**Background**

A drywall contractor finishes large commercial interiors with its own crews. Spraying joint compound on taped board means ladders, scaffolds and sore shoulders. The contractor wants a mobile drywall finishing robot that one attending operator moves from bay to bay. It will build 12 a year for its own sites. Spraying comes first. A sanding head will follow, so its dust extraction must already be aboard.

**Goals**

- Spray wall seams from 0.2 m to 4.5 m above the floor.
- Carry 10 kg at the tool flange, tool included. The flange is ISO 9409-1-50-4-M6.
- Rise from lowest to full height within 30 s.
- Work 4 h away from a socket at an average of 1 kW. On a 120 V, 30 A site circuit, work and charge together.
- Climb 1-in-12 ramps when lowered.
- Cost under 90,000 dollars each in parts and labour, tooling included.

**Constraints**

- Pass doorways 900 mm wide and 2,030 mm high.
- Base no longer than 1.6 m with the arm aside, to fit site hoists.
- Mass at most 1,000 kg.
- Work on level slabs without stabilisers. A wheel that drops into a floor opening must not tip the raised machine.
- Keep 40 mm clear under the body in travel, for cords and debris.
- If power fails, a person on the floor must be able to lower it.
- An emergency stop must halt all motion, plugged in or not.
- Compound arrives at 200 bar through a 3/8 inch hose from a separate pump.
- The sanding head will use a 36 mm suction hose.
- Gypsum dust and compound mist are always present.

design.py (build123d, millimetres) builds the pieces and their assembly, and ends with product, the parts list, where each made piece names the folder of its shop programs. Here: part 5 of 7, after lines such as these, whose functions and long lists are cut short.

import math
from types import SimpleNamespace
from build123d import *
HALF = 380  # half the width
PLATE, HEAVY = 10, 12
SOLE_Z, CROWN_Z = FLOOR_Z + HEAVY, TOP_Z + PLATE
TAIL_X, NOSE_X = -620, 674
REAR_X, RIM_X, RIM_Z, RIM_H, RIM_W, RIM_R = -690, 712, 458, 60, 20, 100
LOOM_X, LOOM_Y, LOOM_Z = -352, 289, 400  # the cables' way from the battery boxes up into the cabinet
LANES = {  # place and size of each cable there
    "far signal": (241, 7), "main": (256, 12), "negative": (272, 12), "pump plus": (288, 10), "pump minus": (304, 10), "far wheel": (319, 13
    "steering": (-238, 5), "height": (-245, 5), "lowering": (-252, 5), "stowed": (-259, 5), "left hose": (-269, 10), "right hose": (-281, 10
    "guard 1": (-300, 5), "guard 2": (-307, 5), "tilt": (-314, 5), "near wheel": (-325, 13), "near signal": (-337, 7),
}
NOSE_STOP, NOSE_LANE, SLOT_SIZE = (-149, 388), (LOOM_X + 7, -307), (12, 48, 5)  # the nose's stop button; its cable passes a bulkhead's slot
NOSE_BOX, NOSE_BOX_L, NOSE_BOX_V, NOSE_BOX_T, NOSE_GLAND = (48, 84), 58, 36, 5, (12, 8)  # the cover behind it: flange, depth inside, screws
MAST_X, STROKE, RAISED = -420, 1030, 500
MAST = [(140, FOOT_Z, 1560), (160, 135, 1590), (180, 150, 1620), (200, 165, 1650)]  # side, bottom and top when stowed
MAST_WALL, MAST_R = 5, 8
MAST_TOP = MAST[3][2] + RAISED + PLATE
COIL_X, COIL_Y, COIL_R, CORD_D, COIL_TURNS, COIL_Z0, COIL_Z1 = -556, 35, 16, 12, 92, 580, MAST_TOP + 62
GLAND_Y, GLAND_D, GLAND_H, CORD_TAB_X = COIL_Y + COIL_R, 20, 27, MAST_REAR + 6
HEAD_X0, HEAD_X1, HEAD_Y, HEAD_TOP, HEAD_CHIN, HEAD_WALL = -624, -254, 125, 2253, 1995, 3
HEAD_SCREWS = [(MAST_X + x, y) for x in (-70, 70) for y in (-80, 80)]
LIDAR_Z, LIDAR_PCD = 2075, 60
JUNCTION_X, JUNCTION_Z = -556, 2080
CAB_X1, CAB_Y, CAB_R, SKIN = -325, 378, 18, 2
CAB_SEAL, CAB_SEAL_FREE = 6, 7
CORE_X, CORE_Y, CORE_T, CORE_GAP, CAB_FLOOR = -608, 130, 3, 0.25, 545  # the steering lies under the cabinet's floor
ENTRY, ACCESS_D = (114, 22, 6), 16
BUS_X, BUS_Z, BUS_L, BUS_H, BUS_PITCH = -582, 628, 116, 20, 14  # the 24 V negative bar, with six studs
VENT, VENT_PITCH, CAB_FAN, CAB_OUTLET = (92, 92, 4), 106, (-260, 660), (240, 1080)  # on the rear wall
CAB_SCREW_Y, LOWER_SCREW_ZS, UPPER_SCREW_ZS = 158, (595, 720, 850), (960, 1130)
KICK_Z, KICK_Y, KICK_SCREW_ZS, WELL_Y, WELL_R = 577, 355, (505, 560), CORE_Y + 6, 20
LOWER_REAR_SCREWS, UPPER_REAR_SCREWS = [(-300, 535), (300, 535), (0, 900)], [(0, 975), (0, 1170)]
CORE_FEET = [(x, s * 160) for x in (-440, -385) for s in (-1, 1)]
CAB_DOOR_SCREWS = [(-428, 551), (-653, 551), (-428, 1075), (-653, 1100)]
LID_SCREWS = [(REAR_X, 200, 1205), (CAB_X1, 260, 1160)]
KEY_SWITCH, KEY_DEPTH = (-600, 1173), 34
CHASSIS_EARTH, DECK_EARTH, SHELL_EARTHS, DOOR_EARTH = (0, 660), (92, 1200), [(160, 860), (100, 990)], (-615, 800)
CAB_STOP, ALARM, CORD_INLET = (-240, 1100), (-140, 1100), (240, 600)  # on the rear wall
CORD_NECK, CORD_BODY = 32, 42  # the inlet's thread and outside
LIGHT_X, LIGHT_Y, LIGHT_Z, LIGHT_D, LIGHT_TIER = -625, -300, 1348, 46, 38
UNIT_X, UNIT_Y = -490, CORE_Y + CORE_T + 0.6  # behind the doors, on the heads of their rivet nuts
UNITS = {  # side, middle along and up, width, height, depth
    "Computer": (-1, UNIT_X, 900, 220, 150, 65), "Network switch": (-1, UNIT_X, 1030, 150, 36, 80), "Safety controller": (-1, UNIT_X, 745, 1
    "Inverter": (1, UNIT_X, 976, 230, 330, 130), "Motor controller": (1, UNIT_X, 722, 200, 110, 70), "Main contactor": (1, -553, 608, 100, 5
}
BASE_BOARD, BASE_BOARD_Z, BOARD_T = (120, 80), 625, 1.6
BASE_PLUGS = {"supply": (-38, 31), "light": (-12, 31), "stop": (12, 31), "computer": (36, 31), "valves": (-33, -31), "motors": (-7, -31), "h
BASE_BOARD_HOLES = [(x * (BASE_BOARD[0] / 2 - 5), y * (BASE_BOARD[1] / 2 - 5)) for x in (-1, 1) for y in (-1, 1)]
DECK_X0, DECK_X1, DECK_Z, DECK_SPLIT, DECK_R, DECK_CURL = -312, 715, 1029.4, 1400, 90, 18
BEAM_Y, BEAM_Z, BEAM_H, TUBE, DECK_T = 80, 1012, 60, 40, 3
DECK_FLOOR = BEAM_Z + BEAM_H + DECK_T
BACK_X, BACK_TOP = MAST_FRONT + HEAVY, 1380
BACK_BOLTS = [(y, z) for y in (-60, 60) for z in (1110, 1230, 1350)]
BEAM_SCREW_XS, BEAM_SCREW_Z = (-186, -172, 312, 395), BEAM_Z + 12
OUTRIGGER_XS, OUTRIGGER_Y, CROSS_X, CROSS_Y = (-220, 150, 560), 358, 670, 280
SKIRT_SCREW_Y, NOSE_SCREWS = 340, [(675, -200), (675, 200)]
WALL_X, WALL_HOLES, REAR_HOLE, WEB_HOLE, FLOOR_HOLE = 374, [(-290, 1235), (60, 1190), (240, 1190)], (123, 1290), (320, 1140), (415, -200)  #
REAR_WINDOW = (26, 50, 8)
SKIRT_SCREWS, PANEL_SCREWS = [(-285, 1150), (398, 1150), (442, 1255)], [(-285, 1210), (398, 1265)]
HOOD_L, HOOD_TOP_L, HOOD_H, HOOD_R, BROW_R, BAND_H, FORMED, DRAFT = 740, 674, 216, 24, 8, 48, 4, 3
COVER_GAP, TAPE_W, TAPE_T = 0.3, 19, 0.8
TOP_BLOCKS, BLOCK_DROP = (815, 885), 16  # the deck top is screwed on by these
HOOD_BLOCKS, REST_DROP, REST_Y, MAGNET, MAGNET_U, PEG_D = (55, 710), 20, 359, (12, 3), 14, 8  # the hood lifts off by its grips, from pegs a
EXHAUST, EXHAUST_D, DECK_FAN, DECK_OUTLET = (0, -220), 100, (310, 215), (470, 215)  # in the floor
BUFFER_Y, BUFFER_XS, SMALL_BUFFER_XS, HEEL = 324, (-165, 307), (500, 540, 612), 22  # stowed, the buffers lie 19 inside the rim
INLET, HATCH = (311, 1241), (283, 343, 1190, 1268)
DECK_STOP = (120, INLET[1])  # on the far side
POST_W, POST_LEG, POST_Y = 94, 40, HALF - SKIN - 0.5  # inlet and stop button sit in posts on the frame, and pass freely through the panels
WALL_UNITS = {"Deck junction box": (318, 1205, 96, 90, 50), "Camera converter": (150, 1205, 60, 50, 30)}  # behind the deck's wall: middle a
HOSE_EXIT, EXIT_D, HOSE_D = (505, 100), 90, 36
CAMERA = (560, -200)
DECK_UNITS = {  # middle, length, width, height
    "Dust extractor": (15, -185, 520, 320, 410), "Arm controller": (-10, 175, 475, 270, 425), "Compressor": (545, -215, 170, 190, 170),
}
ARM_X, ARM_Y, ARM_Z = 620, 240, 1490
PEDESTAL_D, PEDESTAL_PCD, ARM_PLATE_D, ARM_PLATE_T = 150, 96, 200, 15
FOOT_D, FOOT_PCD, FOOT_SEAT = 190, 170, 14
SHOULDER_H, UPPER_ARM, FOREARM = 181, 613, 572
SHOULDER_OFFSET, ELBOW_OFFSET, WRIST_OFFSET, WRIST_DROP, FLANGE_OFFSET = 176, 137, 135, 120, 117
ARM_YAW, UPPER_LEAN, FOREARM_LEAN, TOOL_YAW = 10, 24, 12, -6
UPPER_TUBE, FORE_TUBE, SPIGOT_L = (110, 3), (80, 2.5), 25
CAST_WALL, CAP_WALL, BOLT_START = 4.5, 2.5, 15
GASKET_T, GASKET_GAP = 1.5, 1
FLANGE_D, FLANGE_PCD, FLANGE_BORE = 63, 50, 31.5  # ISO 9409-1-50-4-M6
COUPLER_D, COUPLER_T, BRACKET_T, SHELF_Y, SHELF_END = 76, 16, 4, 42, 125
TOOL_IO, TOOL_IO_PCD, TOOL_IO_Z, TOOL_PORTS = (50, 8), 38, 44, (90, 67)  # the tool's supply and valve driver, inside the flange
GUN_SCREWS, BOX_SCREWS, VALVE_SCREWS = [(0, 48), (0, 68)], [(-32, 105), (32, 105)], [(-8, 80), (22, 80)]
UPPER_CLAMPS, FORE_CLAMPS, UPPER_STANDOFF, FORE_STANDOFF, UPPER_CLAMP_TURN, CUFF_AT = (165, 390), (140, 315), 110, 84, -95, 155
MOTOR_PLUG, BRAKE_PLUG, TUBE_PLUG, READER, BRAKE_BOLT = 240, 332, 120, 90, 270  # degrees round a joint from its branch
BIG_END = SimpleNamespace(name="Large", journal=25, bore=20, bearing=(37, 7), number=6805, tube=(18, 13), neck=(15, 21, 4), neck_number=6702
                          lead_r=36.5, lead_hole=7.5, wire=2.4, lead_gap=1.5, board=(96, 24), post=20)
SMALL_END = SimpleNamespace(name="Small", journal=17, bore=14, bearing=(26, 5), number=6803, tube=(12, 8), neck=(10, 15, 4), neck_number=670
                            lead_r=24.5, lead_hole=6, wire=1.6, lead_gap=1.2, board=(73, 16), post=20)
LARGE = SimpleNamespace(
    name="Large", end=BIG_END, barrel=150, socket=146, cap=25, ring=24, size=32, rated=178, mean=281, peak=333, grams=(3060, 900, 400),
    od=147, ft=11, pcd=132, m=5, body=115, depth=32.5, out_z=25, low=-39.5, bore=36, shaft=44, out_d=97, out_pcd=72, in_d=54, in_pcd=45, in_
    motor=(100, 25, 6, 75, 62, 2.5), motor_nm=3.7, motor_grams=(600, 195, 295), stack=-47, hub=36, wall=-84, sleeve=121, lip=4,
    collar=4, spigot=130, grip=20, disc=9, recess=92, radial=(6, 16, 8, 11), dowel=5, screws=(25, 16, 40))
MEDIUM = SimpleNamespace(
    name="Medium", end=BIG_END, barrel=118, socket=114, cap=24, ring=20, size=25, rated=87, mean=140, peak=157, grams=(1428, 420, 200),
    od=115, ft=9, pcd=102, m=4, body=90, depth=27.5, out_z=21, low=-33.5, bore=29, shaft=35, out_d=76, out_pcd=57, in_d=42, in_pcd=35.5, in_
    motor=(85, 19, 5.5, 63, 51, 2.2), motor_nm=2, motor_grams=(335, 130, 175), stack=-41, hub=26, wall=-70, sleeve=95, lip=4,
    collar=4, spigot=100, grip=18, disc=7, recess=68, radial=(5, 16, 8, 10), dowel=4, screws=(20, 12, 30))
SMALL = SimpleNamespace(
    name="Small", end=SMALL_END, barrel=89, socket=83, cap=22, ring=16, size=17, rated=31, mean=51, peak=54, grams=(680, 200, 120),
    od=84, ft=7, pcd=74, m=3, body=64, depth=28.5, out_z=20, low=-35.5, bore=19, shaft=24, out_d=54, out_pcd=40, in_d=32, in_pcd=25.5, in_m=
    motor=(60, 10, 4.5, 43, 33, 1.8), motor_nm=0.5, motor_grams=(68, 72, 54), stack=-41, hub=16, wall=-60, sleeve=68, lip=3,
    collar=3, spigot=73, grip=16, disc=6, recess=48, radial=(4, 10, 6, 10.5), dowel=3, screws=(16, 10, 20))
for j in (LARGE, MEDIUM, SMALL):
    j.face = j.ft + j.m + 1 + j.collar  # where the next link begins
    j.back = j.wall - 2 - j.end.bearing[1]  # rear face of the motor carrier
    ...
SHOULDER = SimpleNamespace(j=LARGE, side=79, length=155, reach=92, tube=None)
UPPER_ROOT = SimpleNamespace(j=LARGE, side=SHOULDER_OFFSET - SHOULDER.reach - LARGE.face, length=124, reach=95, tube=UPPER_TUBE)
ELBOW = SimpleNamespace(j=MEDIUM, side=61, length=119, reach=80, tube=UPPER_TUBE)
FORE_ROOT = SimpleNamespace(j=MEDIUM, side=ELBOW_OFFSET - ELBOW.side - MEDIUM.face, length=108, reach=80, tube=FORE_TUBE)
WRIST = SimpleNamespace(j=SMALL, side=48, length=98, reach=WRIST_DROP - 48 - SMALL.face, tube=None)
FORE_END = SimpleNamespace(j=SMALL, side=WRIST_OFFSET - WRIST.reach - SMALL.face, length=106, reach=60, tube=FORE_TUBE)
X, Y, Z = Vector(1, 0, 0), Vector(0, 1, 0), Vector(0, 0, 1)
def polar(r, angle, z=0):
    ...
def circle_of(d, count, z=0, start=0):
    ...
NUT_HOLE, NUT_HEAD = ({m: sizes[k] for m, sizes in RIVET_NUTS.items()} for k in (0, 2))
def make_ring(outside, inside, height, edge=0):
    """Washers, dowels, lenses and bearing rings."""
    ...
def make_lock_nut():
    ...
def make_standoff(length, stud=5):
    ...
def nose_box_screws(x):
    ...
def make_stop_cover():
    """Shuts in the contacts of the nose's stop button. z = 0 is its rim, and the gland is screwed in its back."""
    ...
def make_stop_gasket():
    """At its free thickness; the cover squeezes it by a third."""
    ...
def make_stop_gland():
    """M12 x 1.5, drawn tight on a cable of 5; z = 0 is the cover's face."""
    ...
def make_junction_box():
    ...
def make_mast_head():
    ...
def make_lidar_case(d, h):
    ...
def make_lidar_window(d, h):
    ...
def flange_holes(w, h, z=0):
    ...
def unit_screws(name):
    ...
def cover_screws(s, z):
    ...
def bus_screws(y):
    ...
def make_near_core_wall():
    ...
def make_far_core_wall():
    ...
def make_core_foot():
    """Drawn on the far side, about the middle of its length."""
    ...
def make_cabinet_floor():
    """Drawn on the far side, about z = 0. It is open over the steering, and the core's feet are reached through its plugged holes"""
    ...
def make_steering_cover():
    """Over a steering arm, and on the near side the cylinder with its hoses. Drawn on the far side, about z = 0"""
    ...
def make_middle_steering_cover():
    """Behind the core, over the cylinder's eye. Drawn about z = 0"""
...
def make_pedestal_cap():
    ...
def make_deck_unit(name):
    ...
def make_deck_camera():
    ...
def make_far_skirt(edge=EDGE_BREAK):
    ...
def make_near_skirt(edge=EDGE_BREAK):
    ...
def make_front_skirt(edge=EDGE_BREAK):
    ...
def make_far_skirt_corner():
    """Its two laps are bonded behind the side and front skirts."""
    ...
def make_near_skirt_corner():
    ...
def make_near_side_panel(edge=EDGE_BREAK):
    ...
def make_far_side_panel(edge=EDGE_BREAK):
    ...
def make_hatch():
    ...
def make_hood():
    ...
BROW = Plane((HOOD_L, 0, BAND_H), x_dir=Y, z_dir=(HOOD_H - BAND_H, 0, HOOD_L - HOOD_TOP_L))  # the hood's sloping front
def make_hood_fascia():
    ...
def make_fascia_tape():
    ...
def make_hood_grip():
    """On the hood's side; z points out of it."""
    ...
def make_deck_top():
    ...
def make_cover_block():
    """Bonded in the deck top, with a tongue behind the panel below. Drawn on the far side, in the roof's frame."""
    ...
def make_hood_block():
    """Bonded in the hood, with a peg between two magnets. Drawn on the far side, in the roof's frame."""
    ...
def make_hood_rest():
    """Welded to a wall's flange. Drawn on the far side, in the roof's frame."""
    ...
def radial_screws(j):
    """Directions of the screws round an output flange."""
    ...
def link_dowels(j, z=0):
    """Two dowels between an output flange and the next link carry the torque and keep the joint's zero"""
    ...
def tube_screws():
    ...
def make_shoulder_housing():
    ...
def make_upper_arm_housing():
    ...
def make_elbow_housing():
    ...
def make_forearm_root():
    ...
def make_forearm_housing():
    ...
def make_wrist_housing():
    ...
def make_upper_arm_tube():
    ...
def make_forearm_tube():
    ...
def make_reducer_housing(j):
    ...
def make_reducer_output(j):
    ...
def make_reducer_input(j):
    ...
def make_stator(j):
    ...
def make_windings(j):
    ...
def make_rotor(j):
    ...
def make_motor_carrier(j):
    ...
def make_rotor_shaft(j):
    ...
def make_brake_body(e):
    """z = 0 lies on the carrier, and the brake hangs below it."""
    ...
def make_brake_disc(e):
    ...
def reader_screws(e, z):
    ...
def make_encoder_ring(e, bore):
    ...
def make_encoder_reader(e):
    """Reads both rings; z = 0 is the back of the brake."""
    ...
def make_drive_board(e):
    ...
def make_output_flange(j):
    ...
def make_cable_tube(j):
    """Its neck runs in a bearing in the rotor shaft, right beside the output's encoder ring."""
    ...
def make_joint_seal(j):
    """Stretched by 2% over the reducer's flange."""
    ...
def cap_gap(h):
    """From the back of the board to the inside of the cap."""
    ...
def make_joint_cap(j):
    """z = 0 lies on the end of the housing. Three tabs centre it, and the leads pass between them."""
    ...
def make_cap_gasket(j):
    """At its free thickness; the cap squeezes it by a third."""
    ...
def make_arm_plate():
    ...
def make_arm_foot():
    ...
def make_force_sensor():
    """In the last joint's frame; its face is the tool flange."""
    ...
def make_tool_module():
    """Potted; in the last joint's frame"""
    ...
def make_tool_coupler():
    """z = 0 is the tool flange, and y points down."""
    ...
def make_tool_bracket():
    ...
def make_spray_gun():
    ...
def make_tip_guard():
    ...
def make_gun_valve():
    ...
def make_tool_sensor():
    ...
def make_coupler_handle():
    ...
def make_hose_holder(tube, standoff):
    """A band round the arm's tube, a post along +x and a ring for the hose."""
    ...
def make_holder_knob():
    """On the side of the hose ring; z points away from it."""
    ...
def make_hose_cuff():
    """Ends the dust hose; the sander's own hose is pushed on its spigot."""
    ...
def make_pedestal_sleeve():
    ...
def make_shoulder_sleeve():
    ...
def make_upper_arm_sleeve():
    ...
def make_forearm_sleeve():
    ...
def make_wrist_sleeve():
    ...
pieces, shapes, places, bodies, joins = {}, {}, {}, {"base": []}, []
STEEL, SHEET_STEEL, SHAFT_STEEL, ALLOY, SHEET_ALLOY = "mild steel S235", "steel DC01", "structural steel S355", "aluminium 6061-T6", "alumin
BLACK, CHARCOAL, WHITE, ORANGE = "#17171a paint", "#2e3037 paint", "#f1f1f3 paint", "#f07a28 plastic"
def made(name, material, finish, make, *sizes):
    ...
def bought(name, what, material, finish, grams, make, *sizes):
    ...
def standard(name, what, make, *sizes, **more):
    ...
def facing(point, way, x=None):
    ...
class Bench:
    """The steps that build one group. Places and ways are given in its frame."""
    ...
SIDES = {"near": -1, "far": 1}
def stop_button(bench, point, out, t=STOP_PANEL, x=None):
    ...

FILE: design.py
def build_cabinet(shop):
    made("Core foot", SHEET_STEEL, BLACK, make_core_foot)
    made("Cabinet floor", SHEET_STEEL, BLACK, make_cabinet_floor)
    bought("Blanking plug", f"blanking grommet for a hole of {ACCESS_D}", "rubber EPDM", "black rubber", 2, make_blanking_plug)
    cores, floors = [], {}
    for side, s in SIDES.items():
        bench = Bench("base")
        core = bench.put(made(f"{side.title()} core wall", SHEET_STEEL, BLACK, make_far_core_wall if s > 0 else make_near_core_wall))
        bench.put("Core foot", Y * s, Pos((CORE_FEET[0][0] + CORE_FEET[2][0]) / 2, 0, 0) * Rot(0, 0, 90 - 90 * s), weld=core)
        floors[s] = bench.put("Cabinet floor", Z, Pos(0, 0, CAB_FLOOR + SKIN / 2) * Rot(90 - 90 * s, 0, 0), weld=core)
        entry = bought(f"{side.title()} cable entry", f"cable entry plate for a slot of {ENTRY[0]} x {ENTRY[1]}, pierced for {len(lanes_of(s)) + (s < 0)} cables", "rubber EPDM", "black rubber", 15, make_cable_entry, s)
        bench.put(entry, Z, Pos(0, 0, CAB_FLOOR + SKIN), travel=10, press=floors[s])
        bench.rivet_nuts(4, cover_screws(s, CAB_FLOOR + SKIN), Z, floors[s])
        cores.append(core)
        bench.rivet_nuts(5, [p for name, unit in UNITS.items() if unit[0] == s for p in unit_screws(name)], Y * s, core)
        bench.rivet_nuts(5, [(CAB_X1 - SKIN - NUT_HEAD[5], s * CAB_SCREW_Y, z) for z in KICK_SCREW_ZS + LOWER_SCREW_ZS + UPPER_SCREW_ZS], X, core)
        shop.group(f"{side} core", bench, Z)
    shop.screws("ISO4762", 6, 12, [(x, y, CROWN_Z + CORE_T) for x, y in CORE_FEET], Z)
    for s, floor in floors.items():
        shop.put("Blanking plug", Z, [Pos(x, y, CAB_FLOOR + SKIN) for x, y in CORE_FEET if y * s > 0], travel=10, press=floor)
    middle = CAB_FLOOR + SKIN + NUT_HEAD[4] + SKIN / 2
    shop.put(made("Middle steering cover", SHEET_STEEL, BLACK, make_middle_steering_cover), Z, Pos(0, 0, middle))
    shop.put(made("Steering cover", SHEET_STEEL, BLACK, make_steering_cover), Z, [Pos(0, 0, middle) * Rot(90 - 90 * s, 0, 0) for s in (-1, 1)])
    for s in (-1, 1):
        shop.screws("ISO7380", 4, 12, cover_screws(s, middle + SKIN / 2), Z)
        shop.gland((CORE_X, s * GLAND_Y, COIL_Z0), -X, CORE_T)
    shop.put(bought("Negative bus", "bus bar 100 A with six studs M4, on an insulating base", "brass", "black plastic", 80, make_bus_bar), -Y, facing((BUS_X, -CORE_Y - CORE_T, BUS_Z), -Y, X))
    shop.screws("ISO7380", 4, 12, bus_screws(-CORE_Y - CORE_T - 8), -Y)
    shop.earth((REAR_X + SKIN + 6, *CHASSIS_EARTH), X, Z, 6)
    for name, what, grams in (("Computer", "sealed fanless computer 24 V 65 W", 2600), ("Network switch", "Ethernet switch with wireless link 24 V 8 W", 500), ("Safety controller", "safety controller 24 V, two channels", 700),
                              ("Inverter", "inverter-charger 24 V to 120 V 3 kW, with mains changeover and residual-current breaker 20 A", 16000),
                              ("Motor controller", "traction and pump motor controller 24 V 250 A; each wheel's output trips above 30 A lasting or 65 A for 10 s", 1900),
                              ("Cord terminal box", "terminal box for a hybrid cord: Ethernet coupler and eight terminals, 24 V", 200), ("Main contactor", "main contactor 24 V 250 A with isolator, key relay and five fused taps of 5 A", 900),
                              ("Deck contactor", "twin safety contactor 120 V 25 A, two poles, mirror contacts, coils 24 V", 600)):
        s, x, z = UNITS[name][:3]
        shop.put(bought(name, what, "aluminium", "dark grey paint", grams, make_unit, *UNITS[name][3:]), Y * s, facing((x, s * UNIT_Y, z), Y * s, X * -s))
        shop.screws("ISO7380", 5, 14, [(x, s * (UNIT_Y + 3), z) for x, _, z in unit_screws(name)], Y * s)
    panel = shop.at(facing((UNIT_X, -CORE_Y - CORE_T, BASE_BOARD_Z), -Y, X))
    panel.put(standoff(10), Z, [Pos(x, y, 0) for x, y in BASE_BOARD_HOLES])
    panel.put(made("Base board", "FR4", "green", make_base_board), Z, Pos(0, 0, 10))
    panel.screws("ISO4762", 3, 6, [(x, y, 10 + BOARD_T) for x, y in BASE_BOARD_HOLES], Z)

    lower, upper = Bench("base"), Bench("base")
    skirt = lower.put(made("Lower cabinet shell", SHEET_STEEL, BLACK, make_lower_cabinet_shell))
    bought("Cord inlet", f"sealed circular mains inlet 120 V 50 A, two poles and earth, M{CORD_NECK}", "PA6", "black plastic", 60, make_panel_head, CORD_BODY, 16, CORD_NECK, 14)
    bought("Inlet back", f"terminal block for M{CORD_NECK} mains inlet, 50 A", "PA6", "black plastic", 40, make_panel_back, 30, 0, CORD_BODY, CORD_NECK)
    lower.put("Cord inlet", -X, facing((REAR_X, *CORD_INLET), -X))
    lower.put("Inlet back", X, facing((REAR_X + SKIN, *CORD_INLET), -X), travel=20)
    shell = upper.put(made("Upper cabinet shell", SHEET_STEEL, WHITE, make_upper_cabinet_shell))
    for bench, host, door, earth, vent in zip((lower, upper), (skirt, shell), (CAB_DOOR_SCREWS[:2], CAB_DOOR_SCREWS[2:]), SHELL_EARTHS, (CAB_FAN, CAB_OUTLET)):
        bench.earth_stud((REAR_X + SKIN, *earth), X, -Z, host)
        bench.vent(bench is lower, on_rear(vent), host)
        for s in (-1, 1):
            bench.rivet_nuts(4, [(x, s * CAB_Y, z) for x, z in door], Y * s, host)
    stop_button(upper, (REAR_X, *CAB_STOP), -X)
    stop_button(shop, (NOSE_X, *NOSE_STOP), X, DECK_T, Y)  # its contact blocks stand upright
    seat = NOSE_X - DECK_T - GASKET_GAP
    box = Bench("base", facing((seat, *NOSE_STOP), -X, Y))
    cover = box.put(made("Stop cover", "PA12", "black plastic", make_stop_cover))
    box.put(bought("Stop cover gasket", f"self-adhesive foam gasket {NOSE_BOX[0]} x {NOSE_BOX[1]} x {GASKET_T}", "foam", "black foam", 1, make_stop_gasket), -Z, glue=cover)
    box.put(bought("Stop cable gland", "cable gland M12 x 1.5 for a cable of 5, IP68", "PA6", "black plastic", 4, make_stop_gland), Z, Pos(0, 0, NOSE_BOX_L + NOSE_GLAND[1]), travel=12)
    shop.group("stop cover", box, [X * -60, Z * 250])
    shop.screws("ISO7380", 4, 12, nose_box_screws(seat - NOSE_BOX_T), -X, way=[X * -100, Z * 250])
    alarm = "motion alarm 24 V 1 W, 95 dB, 22 mm"
    upper.put(bought("Motion alarm", alarm, "PA6", "black plastic", 20, make_panel_head, 30, 12, 22, 14), -X, on_rear(ALARM).location)
    upper.put(bought("Alarm back", alarm, "PA6", "black plastic", 15, make_panel_back, 30), X, on_rear(ALARM).offset(-SKIN).location, travel=20)
    key, place = "key switch 16 mm, on and off, 24 V 2 A", facing((KEY_SWITCH[0], -CAB_Y, KEY_SWITCH[1]), -Y, X)
    upper.put(bought("Key switch", key, "zinc", "chrome", 35, make_key_switch), -Y, place)
    upper.put(bought("Key switch nut", key, "steel", "zinc steel", 2, make_lock_nut), Y, place * Pos(0, 0, -SKIN), travel=KEY_DEPTH)
    upper.put(bought("Lid seal", f"sealing strip 3 x {CAB_SEAL_FREE}", "silicone", "#f07a28 rubber", 45, make_lid_seal), Z, glue=shell)
    for name, bench, zs, rear in (("lower shell", lower, LOWER_SCREW_ZS, LOWER_REAR_SCREWS), ("upper shell", upper, UPPER_SCREW_ZS, UPPER_REAR_SCREWS)):
        shop.group(name, bench, Z)
        shop.screws("ISO7380", 5, 14, [(CAB_X1, s * CAB_SCREW_Y, z) for s in (-1, 1) for z in zs], X)
        shop.screws("ISO7380", 5, 8, [(REAR_X, y, z) for y, z in rear], -X)
    way_in = [X * 20, Z * 900]
    shop.put(made("Kick panel", SHEET_STEEL, BLACK, make_kick_panel), way_in, [Pos(CAB_X1 - SKIN / 2, 0, 0) * Rot(0, 0, 90 - 90 * s) for s in (-1, 1)])
    shop.screws("ISO7380", 5, 14, [(CAB_X1, s * CAB_SCREW_Y, z) for s in (-1, 1) for z in KICK_SCREW_ZS], X, way=way_in)
    made("Cabinet door", SHEET_STEEL, BLACK, make_cabinet_door)
    bought("Door gasket", f"self-adhesive foam tape 8 x {TAPE_T}", "foam", "black foam", 3, make_door_gasket)
    shop.put(bought("Well seal", f"sealing strip 3 x {CAB_SEAL_FREE}", "silicone", "black rubber", 20, make_well_seal), Z, glue=cores)
    for side, s in SIDES.items():
        bench, y = Bench("base"), CAB_Y + NUT_HEAD[4]
        door = bench.put("Cabinet door", None, Pos(0, s * (y + SKIN / 2) + SKIN / 2, 0))
        bench.earth_stud((DOOR_EARTH[0], s * y, DOOR_EARTH[1]), Y * -s, -X, door)
        bench.put("Door gasket", Y * -s, Pos(0, s * (y - TAPE_T / 2), 0), glue=door)
        shop.group(f"{side} cabinet door", bench, Y * s)
        points = [(x, s * (y + SKIN), z) for x, z in CAB_DOOR_SCREWS]
        shop.cupped_screws(points[::2], Y * s)
        shop.screws("ISO7380", 4, 12, points[1::2], Y * s)
    bench, light = Bench("base"), "tower light 24 V 3 W, red, amber and green"
    bench.put(made("Near cabinet lid", "PA12", WHITE, make_near_lid))
    parts = [bench.copy(bought("Tower light base", light, "PC", "white plastic", 50, make_light_base), Pos(LIGHT_X, LIGHT_Y, LIGHT_Z))]
    for k, (colour, finish) in enumerate((("green", "#12a06a"), ("amber", "#f08a1c"), ("red", "#c81420"))):
        parts.append(bench.copy(bought(f"Tower light {colour}", light, "PC", f"{finish} plastic", 30, make_ring, LIGHT_D, 0, LIGHT_TIER, 1.5), Pos(LIGHT_X, LIGHT_Y, LIGHT_Z + 22 + k * LIGHT_TIER)))
    bench.step(parts, Z)
    bench.nuts("ISO4035", 12, [(LIGHT_X, LIGHT_Y, LIGHT_Z - 12)], -Z)
    shop.group("near lid", bench, Z)
    shop.put(made("Far cabinet lid", "PA12", WHITE, make_far_lid), Z)
    for (x, y, z), out in zip(LID_SCREWS, (-X, X)):
        shop.screws("TAPPING", 4.2, 13, [(x, s * y, z) for s in (-1, 1)], out)


def standoff(length):
    name = f"Standoff M3x{length}"
    return name if name in pieces else bought(name, f"hexagon standoff M3 x {length}, male and female", "brass", "nickel", round(0.2 * length, 1), make_standoff, length)

def build_deck(shop):
    bench, z = Bench("deck"), DECK_FLOOR - DECK_T - TUBE / 2
    back = bench.put(made("Deck back plate", STEEL, BLACK, make_deck_back))
    made("Deck beam", SHAFT_STEEL, BLACK, make_deck_beam)
    made("Outrigger", SHAFT_STEEL, BLACK, make_outrigger)
    beams = {s: bench.put("Deck beam", X, facing((0, s * BEAM_Y, BEAM_Z + BEAM_H / 2), X, Y), weld=back) for s in (-1, 1)}
    tubes = [c for s in (-1, 1) for c in bench.put("Outrigger", Y * s, [facing((x, 0, z), Y * s, X * -s) for x in OUTRIGGER_XS], weld=beams[s])]
    cross = bench.put(made("Deck cross tube", SHAFT_STEEL, BLACK, make_cross_tube), X, facing((CROSS_X, 0, z), Y, -X), weld=list(beams.values()))
    floor = bench.put(made("Deck floor", STEEL, BLACK, make_deck_floor), Z, weld=[back, cross, *beams.values(), *tubes])
    web = bench.put(made("Deck web", STEEL, BLACK, make_deck_web), Z, weld=[back, floor])
    wall = bench.put(made("Deck wall", STEEL, BLACK, make_deck_wall), Z, weld=[floor, web])
    bench.put(made("Panel post", STEEL, BLACK, make_panel_post), Z, Pos(INLET[0], 0, 0), weld=[floor, wall])
    bench.put("Panel post", Z, Pos(DECK_STOP[0], 0, 0) * Rot(0, 0, 180), weld=floor)
    rear = {s: bench.put(made(f"{side.title()} rear wall", STEEL, BLACK, make_far_rear_wall if s > 0 else make_near_rear_wall), -X, weld=[floor, back]) for side, s in SIDES.items()}
    pedestal = bench.put(made("Pedestal", SHAFT_STEEL, BLACK, make_pedestal), Z, Pos(ARM_X, ARM_Y), weld=floor)
    bench.put(made("Pedestal cap", STEEL, BLACK, make_pedestal_cap), Z, Pos(ARM_X, ARM_Y), weld=pedestal)
    made("Hood rest", STEEL, BLACK, make_hood_rest)
    rests = {(s, u): bench.at(ROOF.location).put("Hood rest", Z, Pos(u, 0, 0) * Rot(0, 0, 90 - 90 * s), weld=host) for s in (-1, 1) for u, host in zip(HOOD_BLOCKS, (rear[s], wall))}
    for place in (DECK_FAN, DECK_OUTLET):
        bench.vent(place == DECK_FAN, under_deck(place), floor)
    bench.grommet(40, DECK_T, (WEB_HOLE[0], -DECK_T / 2, WEB_HOLE[1]), Y, web)
    bench.grommet(16, DECK_T, (*FLOOR_HOLE, DECK_FLOOR - DECK_T), Z, floor)
    for hole in WALL_HOLES:
        bench.grommet(50, DECK_T, (WALL_X, *hole), X, wall)
    bench.trim(REAR_WINDOW, DECK_T, (BACK_X + PLATE, *REAR_HOLE), X, Y, rear[1])
    bench.earth((BACK_X + PLATE, *DECK_EARTH), X, Z, 10)
    for s, beam in beams.items():
        bench.fixing_points([(x, s * BEAM_Y - TUBE / 2, BEAM_SCREW_Z) for x in BEAM_SCREW_XS], -Y, beam)
    under, side_y = z - TUBE / 2, HALF - SKIN - NUT_HEAD[4]
    for tube, (s, x) in zip(tubes, ((s, x) for s in (-1, 1) for x in OUTRIGGER_XS)):
        camera = [CAMERA[1] - 32, CAMERA[1] + 32] if (s, x) == (-1, CAMERA[0]) else []
        bench.rivet_nuts(5, [(x, y, under) for y in (s * SKIRT_SCREW_Y, *camera)], -Z, tube)
    bench.rivet_nuts(5, [(x, y, under) for x, y in NOSE_SCREWS], -Z, cross)
    bench.rivet_nuts(6, [p for name in DECK_UNITS for p in deck_unit_screws(name)], Z, floor)
    for s in (-1, 1):
        for host, points in ((rear[s], [SKIRT_SCREWS[0], PANEL_SCREWS[0]]), (wall, SKIRT_SCREWS[1:] + PANEL_SCREWS[1:])):
            bench.rivet_nuts(4, [(x, s * side_y, height) for x, height in points], Y * s, host)
    for name, what, grams in (("Deck junction box", "junction box with Ethernet switch of five ports, fused 24 V outlets and through terminals, 24 V 3 W", 450), ("Camera converter", "DC converter 24 V to 12 V, 15 W", 130)):
        y, height, w, h, d = WALL_UNITS[name]
        seat = bench.at(facing((WALL_X, y, height), -X, Y))
        seat.rivet_nuts(5, flange_holes(w, h), Z, wall)
        seat.put(bought(name, what, "aluminium", "dark grey paint", grams, make_unit, w, h, d), Z, Pos(0, 0, NUT_HEAD[5]), travel=20)
        seat.screws("ISO7380", 5, 14, flange_holes(w, h, NUT_HEAD[5] + 3), Z, way=[Z * 70, Y * -400])
    bench.put(bought("Deck camera", "depth camera 12 V 4 W", "aluminium", "black plastic", 320, make_deck_camera), -Z)
    bench.screws("ISO7380", 5, 14, [(CAMERA[0], CAMERA[1] + s * 32, under - NUT_HEAD[5] - 3) for s in (-1, 1)], -Z)
    shop = shop.at(Location(), "deck")
    shop.group("deck frame", bench, X)
    shop.screws("ISO4762", 10, 20, [(BACK_X + PLATE, y, z) for y, z in BACK_BOLTS], X)
    for name, what, finish, grams in (("Dust extractor", "dust extractor 120 V 1200 W, HEPA", "light grey plastic", 14000), ("Arm controller", "arm controller 120 V 500 W, 48 V out, 10 A and 30 A at peak", "light grey paint", 12000),
                                      ("Compressor", "oil-free compressor 120 V 250 W with valves", "dark grey paint", 5500)):
        shop.put(bought(name, what, "steel", finish, grams, make_deck_unit, name), Z, Pos(0, 0, NUT_HEAD[6]))
        shop.screws("ISO7380", 6, 16, [Vector(p) + Z * (NUT_HEAD[6] + 4) for p in deck_unit_screws(name)], Z)

    bench = Bench("deck")
    for name, d, h in (("Deck buffer", 34, 16), ("Small deck buffer", 20, 30)):
        bought(name, f"self-adhesive rubber buffer {d} x {h}", "rubber", "black rubber", d * d * h // 1000, make_ring, d, 0, h, 1)
    front = bench.put(made("Front skirt", SHEET_ALLOY, CHARCOAL, make_front_skirt))
    for side, s, make_corner, make_skirt in (("Near", -1, make_near_skirt_corner, make_near_skirt), ("Far", 1, make_far_skirt_corner, make_far_skirt)):
        corner = bench.put(made(f"{side} skirt corner", "PA12", CHARCOAL, make_corner), Y * s, glue=front)
        skirt = bench.put(made(f"{side} skirt", SHEET_ALLOY, CHARCOAL, make_skirt), -X, glue=corner)
        for name, xs in (("Deck buffer", BUFFER_XS), ("Small deck buffer", SMALL_BUFFER_XS))[:1 + (s > 0)]:
            bench.put(name, -Z, [facing((x, s * BUFFER_Y, DECK_Z), -Z) for x in xs], glue=skirt)
    shop.group("skirt", bench, X)
    shop.screws("ISO7380", 5, 14, [(x, s * SKIRT_SCREW_Y, DECK_Z) for x in OUTRIGGER_XS for s in (-1, 1)] + [(x, y, DECK_Z) for x, y in NOSE_SCREWS], -Z)
    inlet = "bulkhead hose union 3/8 inch, M22, 280 bar"
    shop.put(bought("Compound inlet", inlet, "stainless steel 316", "blackened steel", 65, make_panel_head, 28, 10, 22, 18, None, 10), -Y, facing((INLET[0], -POST_Y, INLET[1]), -Y))
    shop.put(bought("Inlet union", inlet, "stainless steel 316", "stainless steel", 90, make_panel_back, 28, 10), Y, facing((INLET[0], DECK_T - POST_Y, INLET[1]), -Y), travel=20)
    stop_button(shop, (DECK_STOP[0], POST_Y, DECK_STOP[1]), Y, DECK_T)
    shop.put(made("Far side panel", SHEET_ALLOY, CHARCOAL, make_far_side_panel), Y, Pos(0, HALF, 0))
    panel = shop.put(made("Near side panel", SHEET_ALLOY, CHARCOAL, make_near_side_panel), -Y, Pos(0, SKIN - HALF, 0))
    shop.put(made("Hatch", SHEET_ALLOY, CHARCOAL, make_hatch), -Y, glue=panel)
    for s in (-1, 1):
        shop.screws("ISO7380", 4, 12, [(x, s * HALF, z) for x, z in SKIRT_SCREWS + PANEL_SCREWS[1:]], Y * s)
        shop.cupped_screws([(x, s * HALF, z) for x, z in PANEL_SCREWS[:1]], Y * s)
    bench = Bench("deck", ROOF.location)
    cover = bench.put(made("Deck top", "ABS", "#f1f1f3 plastic", make_deck_top))
    bench.put(made("Cover block", "PA12", "white plastic", make_cover_block), -Z, [Pos(u, 0, 0) * Rot(0, 0, 90 - 90 * s) for s in (-1, 1) for u in TOP_BLOCKS], glue=cover)
    shop.group("deck top", bench, Z)
    for s in (-1, 1):
        shop.screws("TAPPING", 4.2, 13, block_screws(TOP_BLOCKS, s * HALF), Y * s)
    bench = Bench("deck", ROOF.location)
    cover = bench.put(made("Hood", "ABS", "#f1f1f3 plastic", make_hood))
    made("Hood block", "PA12", "white plastic", make_hood_block)
    standard("Hood magnet", "MAGNET {}x{}".format(*MAGNET), make_ring, MAGNET[0], 0, MAGNET[1], 0.15)
    for (s, u), rest in rests.items():
        holder = bench.put("Hood block", -Z, Pos(u, 0, 0) * Rot(0, 0, 90 - 90 * s), glue=cover)
        bench.put("Hood magnet", -Z, [Pos(u + v, s * REST_Y, -REST_DROP) for v in (-MAGNET_U, MAGNET_U)], travel=12, glue=holder, magnet=rest)
    tape = bench.put(bought("Fascia tape", "double-sided foam tape 19 x 0.8", "foam", "black foam", 20, make_fascia_tape), BROW.z_dir, BROW.location, glue=cover)
    bench.put(made("Hood fascia", "acrylic", "#34363c plastic", make_hood_fascia), BROW.z_dir, BROW.offset(TAPE_T).location, glue=tape)
    made("Hood grip", "PA12", WHITE, make_hood_grip)
    for s in (-1, 1):
        bench.put("Hood grip", Y * s, facing((100, s * (HALF - LEAN * BAND_H), BAND_H), (0, s, LEAN), X), glue=cover)
    shop.group("hood", bench, ROOF.z_dir, HOOD_H + REST_DROP + 20)

    shop.put(bought("Mast junction box", "junction box with Ethernet switch and three M12 sockets, 24 V 3 W, IP67", "PA6-GF30", "black plastic", 220, make_junction_box), -Y)
    shop.screws("ISO7380", 4, 12, [(JUNCTION_X, MAST_R - MAST[3][0] / 2 - NUT_HEAD[4] - 3, JUNCTION_Z + s * 30) for s in (-1, 1)], -Y)
    bench = Bench("deck")
    bench.put(made("Mast head", "PA12", WHITE, make_mast_head))
    bench.put(standard("Washer M6", "ISO7089 M6", make_ring, 12, 6.4, 1.6), Z, [Pos(x, y, MAST_TOP + 6) for x, y in HEAD_SCREWS])
    for name, d, h, place, wall in (("Top lidar", 86, 72, Pos(MAST_X, 0, HEAD_TOP), HEAD_WALL + 1), ("Front lidar", 103, 56, facing((HEAD_X1, 0, LIDAR_Z), X, Y), HEAD_WALL)):
        what = f"lidar {d} x {h}, 24 V 12 W"
        bought(name, what, "aluminium", "aluminium", 520, make_lidar_case, d, h)
        bought(f"{name} window", what, "PC", "#1f5f58 plastic", 60, make_lidar_window, d, h)
        bench.at(place).unit([(name, "deck"), (f"{name} window", "deck")], Z)
        bench.at(place).screws("ISO4762", 4, 10, circle_of(LIDAR_PCD, 4, -wall), -Z)
    shop.group("mast head", bench, Z)
    shop.screws("ISO4762", 6, 16, [(x, y, MAST_TOP + 7.6) for x, y in HEAD_SCREWS], Z)


# The arm in its pose: each joint's frame has its origin on the reducer's seat, z toward the output and x along the branch.
SIDE, TOOL_WAY = polar(1, ARM_YAW), polar(1, 90 + TOOL_YAW)
UPPER_WAY, FORE_WAY = (Z.rotate(Axis((0, 0, 0), -SIDE), lean) for lean in (UPPER_LEAN, 180 - FOREARM_LEAN))
SHOULDER_AT = Vector(ARM_X, ARM_Y, ARM_Z + SHOULDER_H) + SIDE * SHOULDER_OFFSET
ELBOW_AT = SHOULDER_AT + UPPER_WAY * UPPER_ARM
FORE_AT = ELBOW_AT - SIDE * ELBOW_OFFSET
WRIST_AT = FORE_AT + FORE_WAY * FOREARM
HAND_AT = WRIST_AT + SIDE * WRIST_OFFSET - Z * WRIST_DROP
UPPER_FRAME, FORE_FRAME = facing(SHOULDER_AT, UPPER_WAY, SIDE), facing(FORE_AT, FORE_WAY, SIDE)
TOOL_FRAME = facing(HAND_AT + TOOL_WAY * FLANGE_OFFSET, TOOL_WAY, TOOL_WAY.cross(Z))
AXES = {  # housing, crossing of its axes, way of the output, way of the branch, link of the housing, link of the output
    "base": (SHOULDER, SHOULDER_AT - SIDE * SHOULDER_OFFSET, -Z, SIDE, "shoulder", "deck"),
    "shoulder": (UPPER_ROOT, SHOULDER_AT, -SIDE, UPPER_WAY, "upper arm", "shoulder"),
    "elbow": (ELBOW, ELBOW_AT, -SIDE, -UPPER_WAY, "upper arm", "forearm"),
    "wrist 1": (FORE_END, WRIST_AT, SIDE, -FORE_WAY, "forearm", "first wrist"),
    "wrist 2": (WRIST, WRIST_AT + SIDE * WRIST_OFFSET, -Z, -SIDE, "first wrist", "second wrist"),
    "wrist 3": (WRIST, HAND_AT, TOOL_WAY, Z, "second wrist", "tool"),
}
FRAMES = {name: facing(at + out * h.side, out, branch) for name, (h, at, out, branch, _, _) in AXES.items()}
HOUSINGS = dict(zip(AXES, ("Shoulder housing-1", "Upper arm housing-1", "Elbow housing-1", "Forearm housing-1", "Wrist housing-1", "Wrist housing-2")))
CARTRIDGES = {}  # the copies that the drives and couples name


def list_joint_parts():
    for j in (LARGE, MEDIUM, SMALL):
        n, gear = j.name, f"strain wave reducer, hollow high-torque unit {j.size}, 100 to 1, {j.rated} N m at 2000 rpm, mean load up to {j.mean} N m, bore {j.bore}"
        motor = f"frameless torque motor {j.motor[0]} x {j.motor[1]}, bore {j.motor[4]}, {j.motor_nm} N m, 48 V"
        for part, make, grams in zip(("housing", "output", "input"), (make_reducer_housing, make_reducer_output, make_reducer_input), j.grams):
            bought(f"{n} reducer {part}", gear, "alloy steel", "bright steel", grams, make, j)
        for part, make, material, finish, grams in zip(("stator", "windings", "rotor"), (make_stator, make_windings, make_rotor), ("laminated silicon steel", "copper, potted", "steel ring with neodymium magnets"),
                                                       ("steel", "copper", "nickel"), j.motor_grams):
            bought(f"{n} motor {part}", motor, material, finish, grams, make, j)
        bought(f"{n} joint seal", f"flat sealing ring {j.od} x {j.barrel + 3}", "rubber NBR", "black rubber", j.barrel // 5, make_joint_seal, j)
        bought(f"{n} cap gasket", f"self-adhesive foam gasket {j.barrel} x {GASKET_T}", "foam", "black foam", 1, make_cap_gasket, j)
        standard(f"Dowel {j.dowel}x{j.pin}", f"ISO2338 {j.dowel}x{j.pin}", make_ring, j.dowel, 0, j.pin)
        made(f"{n} motor carrier", ALLOY, "aluminium", make_motor_carrier, j)
        made(f"{n} rotor shaft", "aluminium 7075-T6", "aluminium", make_rotor_shaft, j)
        made(f"{n} output flange", ALLOY, "aluminium", make_output_flange, j)
        made(f"{n} cable tube", ALLOY, "aluminium", make_cable_tube, j)
        made(f"{n} joint cap", "PA12", "#8fb6d6 plastic", make_joint_cap, j)
    for e in (BIG_END, SMALL_END):
        n, (od, w), brake = e.name, e.bearing, f"spring-applied brake {e.torque} N m, 48 V, hollow, bore {e.journal}"
        encoder = f"magnetic encoder {e.ring}, absolute 18 bit"
        standard(f"{n} bearing inner ring", f"BEARING {e.number}", make_ring, e.journal + 0.32 * (od - e.journal), e.journal, w)
        standard(f"{n} bearing outer ring", f"BEARING {e.number}", make_ring, od, e.journal + 0.32 * (od - e.journal) + 0.1, w)
        (bore, outside, width), thin = e.neck, f"thin-section ball bearing {e.neck_number}-2RS, " + " x ".join(map(str, e.neck))
        bought(f"{n} tube bearing inner ring", thin, "bearing steel 100Cr6", "ground steel", round(bore / 10, 1), make_ring, (bore + outside) / 2 - 0.05, bore, width)
        bought(f"{n} tube bearing outer ring", thin, "bearing steel 100Cr6", "ground steel", round(bore / 10, 1), make_ring, outside, (bore + outside) / 2 + 0.05, width)
        bought(f"{n} brake body", brake, "steel", "blackened steel", 4 * e.brake[0], make_brake_body, e)
        bought(f"{n} brake disc", brake, "steel", "steel", e.journal, make_brake_disc, e)
        bought(f"{n} motor encoder ring", f"{encoder}: ring, bore {e.journal}", "steel", "blackened steel", e.ring, make_encoder_ring, e, e.journal + 0.04)
        bought(f"{n} output encoder ring", f"{encoder}: ring, bore {bore}, light press fit", "steel", "blackened steel", e.ring, make_encoder_ring, e, bore - 0.03)
        bought(f"{n} encoder reader", f"{encoder}: twin read head 3.3 V", "PBT-GF30", "black plastic", 4, make_encoder_reader, e)
        made(f"{n} drive board", "FR4", "green", make_drive_board, e)


def build_joint(bench, axis):
    """Fills a housing that is on the bench with its cartridge, brake, encoders and board. The output's encoder ring is drawn off to take the joint apart."""
    h, _, _, _, link, output = AXES[axis]
    j, e, rotor, frame, turn = h.j, h.j.end, f"{axis} rotor", FRAMES[axis], OUTPUT_TURN[axis]
    n, bench, cartridge, stator = j.name, bench.at(frame, link), Bench(link, frame), Bench(link, frame)
    gear = [cartridge.copy(f"{n} reducer housing"), cartridge.copy(f"{n} reducer output", turn, output), cartridge.copy(f"{n} reducer input", body=rotor)]
    cartridge.step(gear)
    shaft = cartridge.put(f"{n} rotor shaft", -Z, body=rotor)
    cartridge.screws("ISO4762", j.in_m, j.screws[2], circle_of(j.in_pcd, 6, j.low - j.hub), -Z, rotor)
    carrier = stator.put(f"{n} motor carrier")
    motor = stator.unit([(f"{n} motor stator", link), (f"{n} motor windings", link)], Z)
    joins.append([motor[0], carrier, "glue"])
    magnets = cartridge.put(f"{n} motor rotor", -Z, body=rotor, glue=shaft)
    cartridge.group(f"{axis} stator", stator, -Z)
    inner, outer = cartridge.unit([(f"{e.name} bearing inner ring", rotor), (f"{e.name} bearing outer ring", link)], -Z, Pos(0, 0, j.back))
    _, disc = cartridge.unit([(f"{e.name} brake body", link), (f"{e.name} brake disc", rotor)], -Z, Pos(0, 0, j.back))
    joins.extend([[inner, shaft, "press"], [outer, carrier, "press"], [disc, shaft, "press"]])
    cartridge.screws("ISO4762", 3, 20, circle_of(e.pcd, 3, j.brake_back, BRAKE_BOLT), -Z)
    cartridge.put(f"{e.name} motor encoder ring", -Z, Pos(0, 0, j.brake_back - 0.5), rotor, glue=shaft)
    neck, seat = cartridge.unit([(f"{e.name} tube bearing inner ring", output), (f"{e.name} tube bearing outer ring", rotor)], -Z, Pos(0, 0, j.shaft_end))
    bench.group(f"{axis} cartridge", cartridge, Z)
    bench.screws("ISO4762", j.m, j.screws[0], circle_of(j.pcd, 12, j.ft, BOLT_START), Z)
    spool = Bench(output, frame * turn)
    flange = spool.put(f"{n} output flange")
    tube = spool.put(f"{n} cable tube", Z, glue=flange)
    spool.put(f"Dowel {j.dowel}x{j.pin}", Z, [Pos(p) for p in link_dowels(j, j.face - j.collar)], travel=j.grip + j.collar + 2, press=flange)
    bench.group(f"{axis} output", spool, Z)
    joins.extend([[seat, shaft, "press"], [neck, tube, "glue"]])
    bench.at(frame * turn).screws("ISO4762", j.m, j.screws[1], circle_of(j.out_pcd, 12, j.out_z + j.disc), Z, output)
    bench.put(f"{n} joint seal", Z, press=gear[0])
    bench.put(f"{e.name} output encoder ring", -Z, Pos(0, 0, j.brake_back - 8.5), output, press=tube)
    bench.put(f"{e.name} encoder reader", -Z, Pos(0, 0, j.brake_back))
    bench.screws("ISO4762", 3, 10, reader_screws(e, j.brake_back - 4), -Z)
    bench.put(standoff(e.post), -Z, [facing(p, -Z) for p in circle_of(e.pcd, 3, j.brake_back, 60)])
    bench.put(f"{e.name} drive board", -Z, Pos(0, 0, j.board_z - BOARD_T))
    bench.put(standoff(int(cap_gap(h)) - 1), -Z, [facing(p, -Z) for p in circle_of(e.pcd, 3, j.board_z - BOARD_T, 60)])
    bench.put(f"{n} cap gasket", -Z, Pos(0, 0, -h.length), glue=HOUSINGS[axis])
    CARTRIDGES[axis] = (motor[0], magnets, gear[2], gear[1])


def couple_joint(shop, axis):
    """The screws that tie a joint's output flange into the next link."""
    j, output = AXES[axis][0].j, AXES[axis][5]
    m, length, _, height = j.radial
    for n in radial_screws(j):
        shop.at(FRAMES[axis] * OUTPUT_TURN[axis], output).screws("ISO7380", m, length, [n * (j.socket / 2) + Z * (j.face + height)], n)


def close_joint(shop, axis):
    """The caps go on last, once the bus is drawn through the links and plugged."""
    h, bench = AXES[axis][0], shop.at(FRAMES[axis], AXES[axis][4])
    bench.put(f"{h.j.name} joint cap", -Z, Pos(0, 0, -h.length), travel=h.j.cap + 5)
    bench.screws("ISO7380", 3, 8, circle_of(h.j.end.pcd, 3, 1.5 - h.length - h.j.cap, 60), -Z)


def build_link(name, frame, make_tube, ends, stations, reach, turn, knob):
    """A tube with its two hose holders, bonded and screwed on the spigots of two housings."""
    bench, title, d = Bench(name, frame), name.capitalize(), ends[0][2].tube[0]
    tube, what = bench.put(made(f"{title} tube", ALLOY, "aluminium", make_tube)), f"hose holder with band clamp {d} and star knob"
    bought(f"{title} hose holder", what, "stainless steel 304", "black plastic", 90, make_hose_holder, d, reach)
    bought(f"{title} holder knob", what, "stainless steel 304", "chrome", 20, make_holder_knob)
    for z in stations[::-1]:
        place = Pos(0, 0, z) * Rot(0, 0, turn)
        holder = bench.copy(f"{title} hose holder", place)
        bench.step([holder, bench.copy(f"{title} holder knob", place * facing(X * reach + knob * (HOSE_D / 2 + 4.5), knob))], -Z)
        joins.append([holder, tube, "clamp"])
        if (name, z) == ("forearm", stations[-1]):
            bench.put(bought("Hose cuff", "swivel cuff for suction hose 36", "PP", "black plastic", 70, make_hose_cuff), -Z, Pos(-reach, 0, CUFF_AT), clamp=holder)
    for piece, make, h, place in ends:
        end = bench.at(place)
        end.put(made(piece, "aluminium A356", "#9a9da1 paint", make), -X, glue=tube)
        for n in tube_screws():
            out = Z * n.X + Y * n.Y
            end.screws("ISO7380", 5, 8, [Vector(h.reach + SPIGOT_L / 2, 0, -h.side) + out * (h.tube[0] / 2)], out)
    return bench


def build_arm(shop):
    list_joint_parts()
    foot = shop.at(Pos(ARM_X, ARM_Y, ARM_Z), "deck")
    plate = foot.put(made("Arm plate", ALLOY, "aluminium", make_arm_plate), Z)
    foot.screws("ISO4762", 8, 25, circle_of(PEDESTAL_PCD, 8), Z)
    foot.put(standard("Dowel 8x20", "ISO2338 8x20", make_ring, 8, 0, 20), Z, [Pos(p) for p in circle_of(FOOT_PCD, 2, -12, 90)], press=plate)
    arm_foot = foot.put(made("Arm foot", ALLOY, "aluminium", make_arm_foot), Z)
    foot.screws("ISO4762", 8, 25, circle_of(FOOT_PCD, 4, FOOT_SEAT, 45), Z)

    shoulder = Bench("shoulder", FRAMES["base"])
    shoulder.put(made("Shoulder housing", "aluminium A356", "#9a9da1 paint", make_shoulder_housing))
    upper = build_link("upper arm", UPPER_FRAME, make_upper_arm_tube,
                       [("Upper arm housing", make_upper_arm_housing, UPPER_ROOT, FRAMES["shoulder"]), ("Elbow housing", make_elbow_housing, ELBOW, FRAMES["elbow"])],
                       UPPER_CLAMPS, UPPER_STANDOFF, UPPER_CLAMP_TURN, Y)
    fore = build_link("forearm", FORE_FRAME, make_forearm_tube,
                      [("Forearm root", make_forearm_root, FORE_ROOT, ROOT_FRAME), ("Forearm housing", make_forearm_housing, FORE_END, FRAMES["wrist 1"])],
                      FORE_CLAMPS, FORE_STANDOFF, 180, X)
    made("Wrist housing", "aluminium A356", "#9a9da1 paint", make_wrist_housing)
    first, second = Bench("first wrist", FRAMES["wrist 2"]), Bench("second wrist", FRAMES["wrist 3"])
    first.put("Wrist housing")
    second.put("Wrist housing")
    for axis, bench in zip(AXES, (shoulder, upper, upper, fore, first, second)):
        build_joint(bench, axis)
    for axis, name, bench, way in (("base", "shoulder", shoulder, Z), ("shoulder", "upper arm", upper, SIDE), ("elbow", "forearm", fore, -SIDE), ("wrist 1", "first wrist", first, SIDE), ("wrist 2", "second wrist", second, -Z)):
        shop.group(name, bench, way, 40)
        couple_joint(shop, axis)
    bench = Bench("tool", FRAMES["wrist 3"] * OUTPUT_TURN["wrist 3"])
    sensor = bench.put(bought("Tool flange", "six-axis force and torque sensor with tool flange ISO 9409-1-50-4-M6", "aluminium", "aluminium", 420, make_force_sensor))
    bench.put(bought("Tool module", "CAN output module with converter 48 V to 24 V, 15 W: two lasting outputs and one switched for a coil", "aluminium", "black plastic", 30, make_tool_module), -Z)
    bench.screws("ISO4762", 3, 12, circle_of(TOOL_IO_PCD, 2, TOOL_IO_Z - TOOL_IO[1]), -Z)
    shop.group("tool flange", bench, TOOL_WAY)
    couple_joint(shop, "wrist 3")
    for axis in AXES:
        close_joint(shop, axis)

    tool = shop.at(TOOL_FRAME, "tool")
    tool.put(standard("Dowel 6x12", "ISO2338 6x12", make_ring, 6, 0, 12), Z, Pos(FLANGE_PCD / 2, 0, -7), press=sensor)
    tool.put(made("Tool coupler", ALLOY, "aluminium", make_tool_coupler), Z)
    tool.put(made("Tool bracket", SHEET_ALLOY, "aluminium", make_tool_bracket), Z)
    tool.screws("ISO4762", 6, 30, circle_of(FLANGE_PCD, 4, COUPLER_T + BRACKET_T, 45), Z)
    tool.put(bought("Coupler handle", "cylindrical handle 24 x 62 with steel stud M8", "PA6", "black plastic", 30, make_coupler_handle), -Y, facing((0, -COUPLER_D / 2, COUPLER_T / 2), -Y), travel=14)
    tool.put(bought("Spray gun", "automatic airless spray gun 280 bar", "stainless steel 316", "stainless steel", 950, make_spray_gun), Z)
    tool.screws("ISO4762", 5, 12, [(x, SHELF_Y + BRACKET_T, z) for x, z in GUN_SCREWS], Y)
    tool.put(bought("Tool sensor", "camera and range sensor box 24 V 5 W, Ethernet", "aluminium", "#6d6a64 paint", 380, make_tool_sensor), Z)
    tool.screws("ISO4762", 5, 12, [(x, SHELF_Y, z) for x, z in BOX_SCREWS], -Y)
    tool.put(bought("Gun valve", "solenoid valve 24 V 2 W", "aluminium", "#1747a8 paint", 130, make_gun_valve), X, travel=10)
    tool.screws("ISO4762", 4, 30, [(48, y, z) for y, z in VALVE_SCREWS], X)
    tool.put(bought("Tip guard", "carbide spray tip in its guard, 7/8-14, 280 bar", "stainless steel 316", "#1747a8 paint", 110, make_tip_guard), Z)

    for name, make, grams, body, frame, on in (
            ("Pedestal sleeve", make_pedestal_sleeve, 60, "deck", foot.frame, arm_foot), ("Shoulder sleeve", make_shoulder_sleeve, 50, "shoulder", foot.frame * Rot(0, 0, ARM_YAW), "Large joint seal-1"),
            ("Upper arm sleeve", make_upper_arm_sleeve, 130, "upper arm", UPPER_FRAME, ["Large joint seal-2", "Medium joint seal-1"]), ("Forearm sleeve", make_forearm_sleeve, 90, "forearm", FORE_FRAME, "Small joint seal-1"),
            ("Wrist sleeve", make_wrist_sleeve, 20, "first wrist", FRAMES["wrist 2"], "Small joint seal-2"), ("Wrist sleeve", make_wrist_sleeve, 20, "second wrist", FRAMES["wrist 3"], "Small joint seal-3")):
        if name not in pieces:
            bought(name, f"{name.lower()} of a protective robot jacket, with strapped cuffs and a hook-and-loop seam", "fabric", "#ecebf2 fabric", grams, make)
        shop.at(frame, body).put(name, "wound", clamp=on)  # wrapped round the link, and drawn tight by straps that are left out


ROOT_FRAME = facing(FORE_AT + SIDE * FORE_ROOT.side, SIDE, FORE_WAY)
# Each output flange is clocked to the holes of the socket that it enters.
SOCKET_X = {"base": X, "shoulder": Z, "elbow": FORE_WAY, "wrist 1": Z, "wrist 2": TOOL_WAY, "wrist 3": TOOL_WAY.cross(Z)}
OUTPUT_TURN = {axis: FRAMES[axis].inverse() * facing(FRAMES[axis].position, AXES[axis][2], x) for axis, x in SOCKET_X.items()}


def thrust(bar, bore, rod=0):
    return round(bar / 10 * math.pi / 4 * (bore ** 2 - rod ** 2), -2)


def copies(name):
    return [shapes[name].moved(place) for place in places[name]]


def hinge(name, on, moves, at, axis, span=None, **more):
    return {"name": name, "type": "hinge", "on": on, "moves": moves, "at": list(at), "axis": list(axis), **({"range": list(span)} if span else {}), **more}


def slide(*sizes, **more):
    return {**hinge(*sizes, **more), "type": "slide"}


# ================================================================ cables and hoses
RUBBER, RED, GREY, PALE, GREEN = "black rubber", "#b02020 rubber", "#8a8d92 rubber", "#eeeeee rubber", "#5aa02c rubber"


def stations(stops):
    """(body, point) for each point of a list in which a body's name stands ahead of its points."""
    body = "base"
    for stop in stops:
        if isinstance(stop, str):
            body = stop
        else:
            yield body, Vector(stop)


def listed(d, finish, through):
    return {"d": d, "finish": finish, "through": [[body, [round(c, 2) for c in p], [round(c, 3) for c in way.normalized()]] for body, p, way in through]}


def laid(d, finish, *stops, bend=3.3):
    """Straight runs, with bends of so many diameters' radius."""
    path = list(stations(stops))
    ways = [(b[1] - a[1]).normalized() for a, b in zip(path, path[1:])]
    through = [(*path[0], ways[0])]
    for (body, p), a, b in zip(path[1:], ways, ways[1:]):
        back = bend * d * math.tan(math.radians(a.get_angle(b)) / 2)
        through += [(body, p - a * back, a), (body, p + b * back, b)] if back > 0.3 * d else [(body, p, a + b)]
    return listed(d, finish, through + [(*path[-1], ways[-1])])


def hung(d, finish, *stops):
    """A smooth curve through its points."""
    path = list(stations(stops))
    ways = [(b[1] - a[1]).normalized() for a, b in zip(path, path[1:])]
    return listed(d, finish, [(body, p, a + b) for (body, p), a, b in zip(path, ways[:1] + ways, ways + ways[-1:])])


def inside(frame, *points):
    return [Plane(frame).from_local_coords(p) for p in points]

def rear(name, y, dz=0):
    """A terminal on the rear end of a unit in the cabinet, y from its mounting plate."""
    side, x, z, w, _, _ = UNITS[name]
    return Vector(x - w / 2, side * (UNIT_Y + y), z + dz)


def top(name, dx, dz=0):
    """A terminal on the face of a unit that looks toward the door."""
    side, x, z, _, _, d = UNITS[name]
    return Vector(x + dx, side * (UNIT_Y + d), z + dz)


def plug(name):
    u, v = BASE_PLUGS[name]
    return Vector(UNIT_X + u, -CORE_Y - CORE_T - 10 - BOARD_T, BASE_BOARD_Z + v)


def riser(lane, end):
    """From a battery box up through the top plate and the cabinet's floor, to a terminal that faces the door."""
    y = LANES[lane][0]
    return (LOOM_X, y, LOOM_Z), (LOOM_X, y, end.Z), (end.X, y, end.Z), end


def onto(lane, x):
    """Where a cable that comes through a spine's window turns on to its lane."""
    return x, LANES[lane][0], LOOM_Z
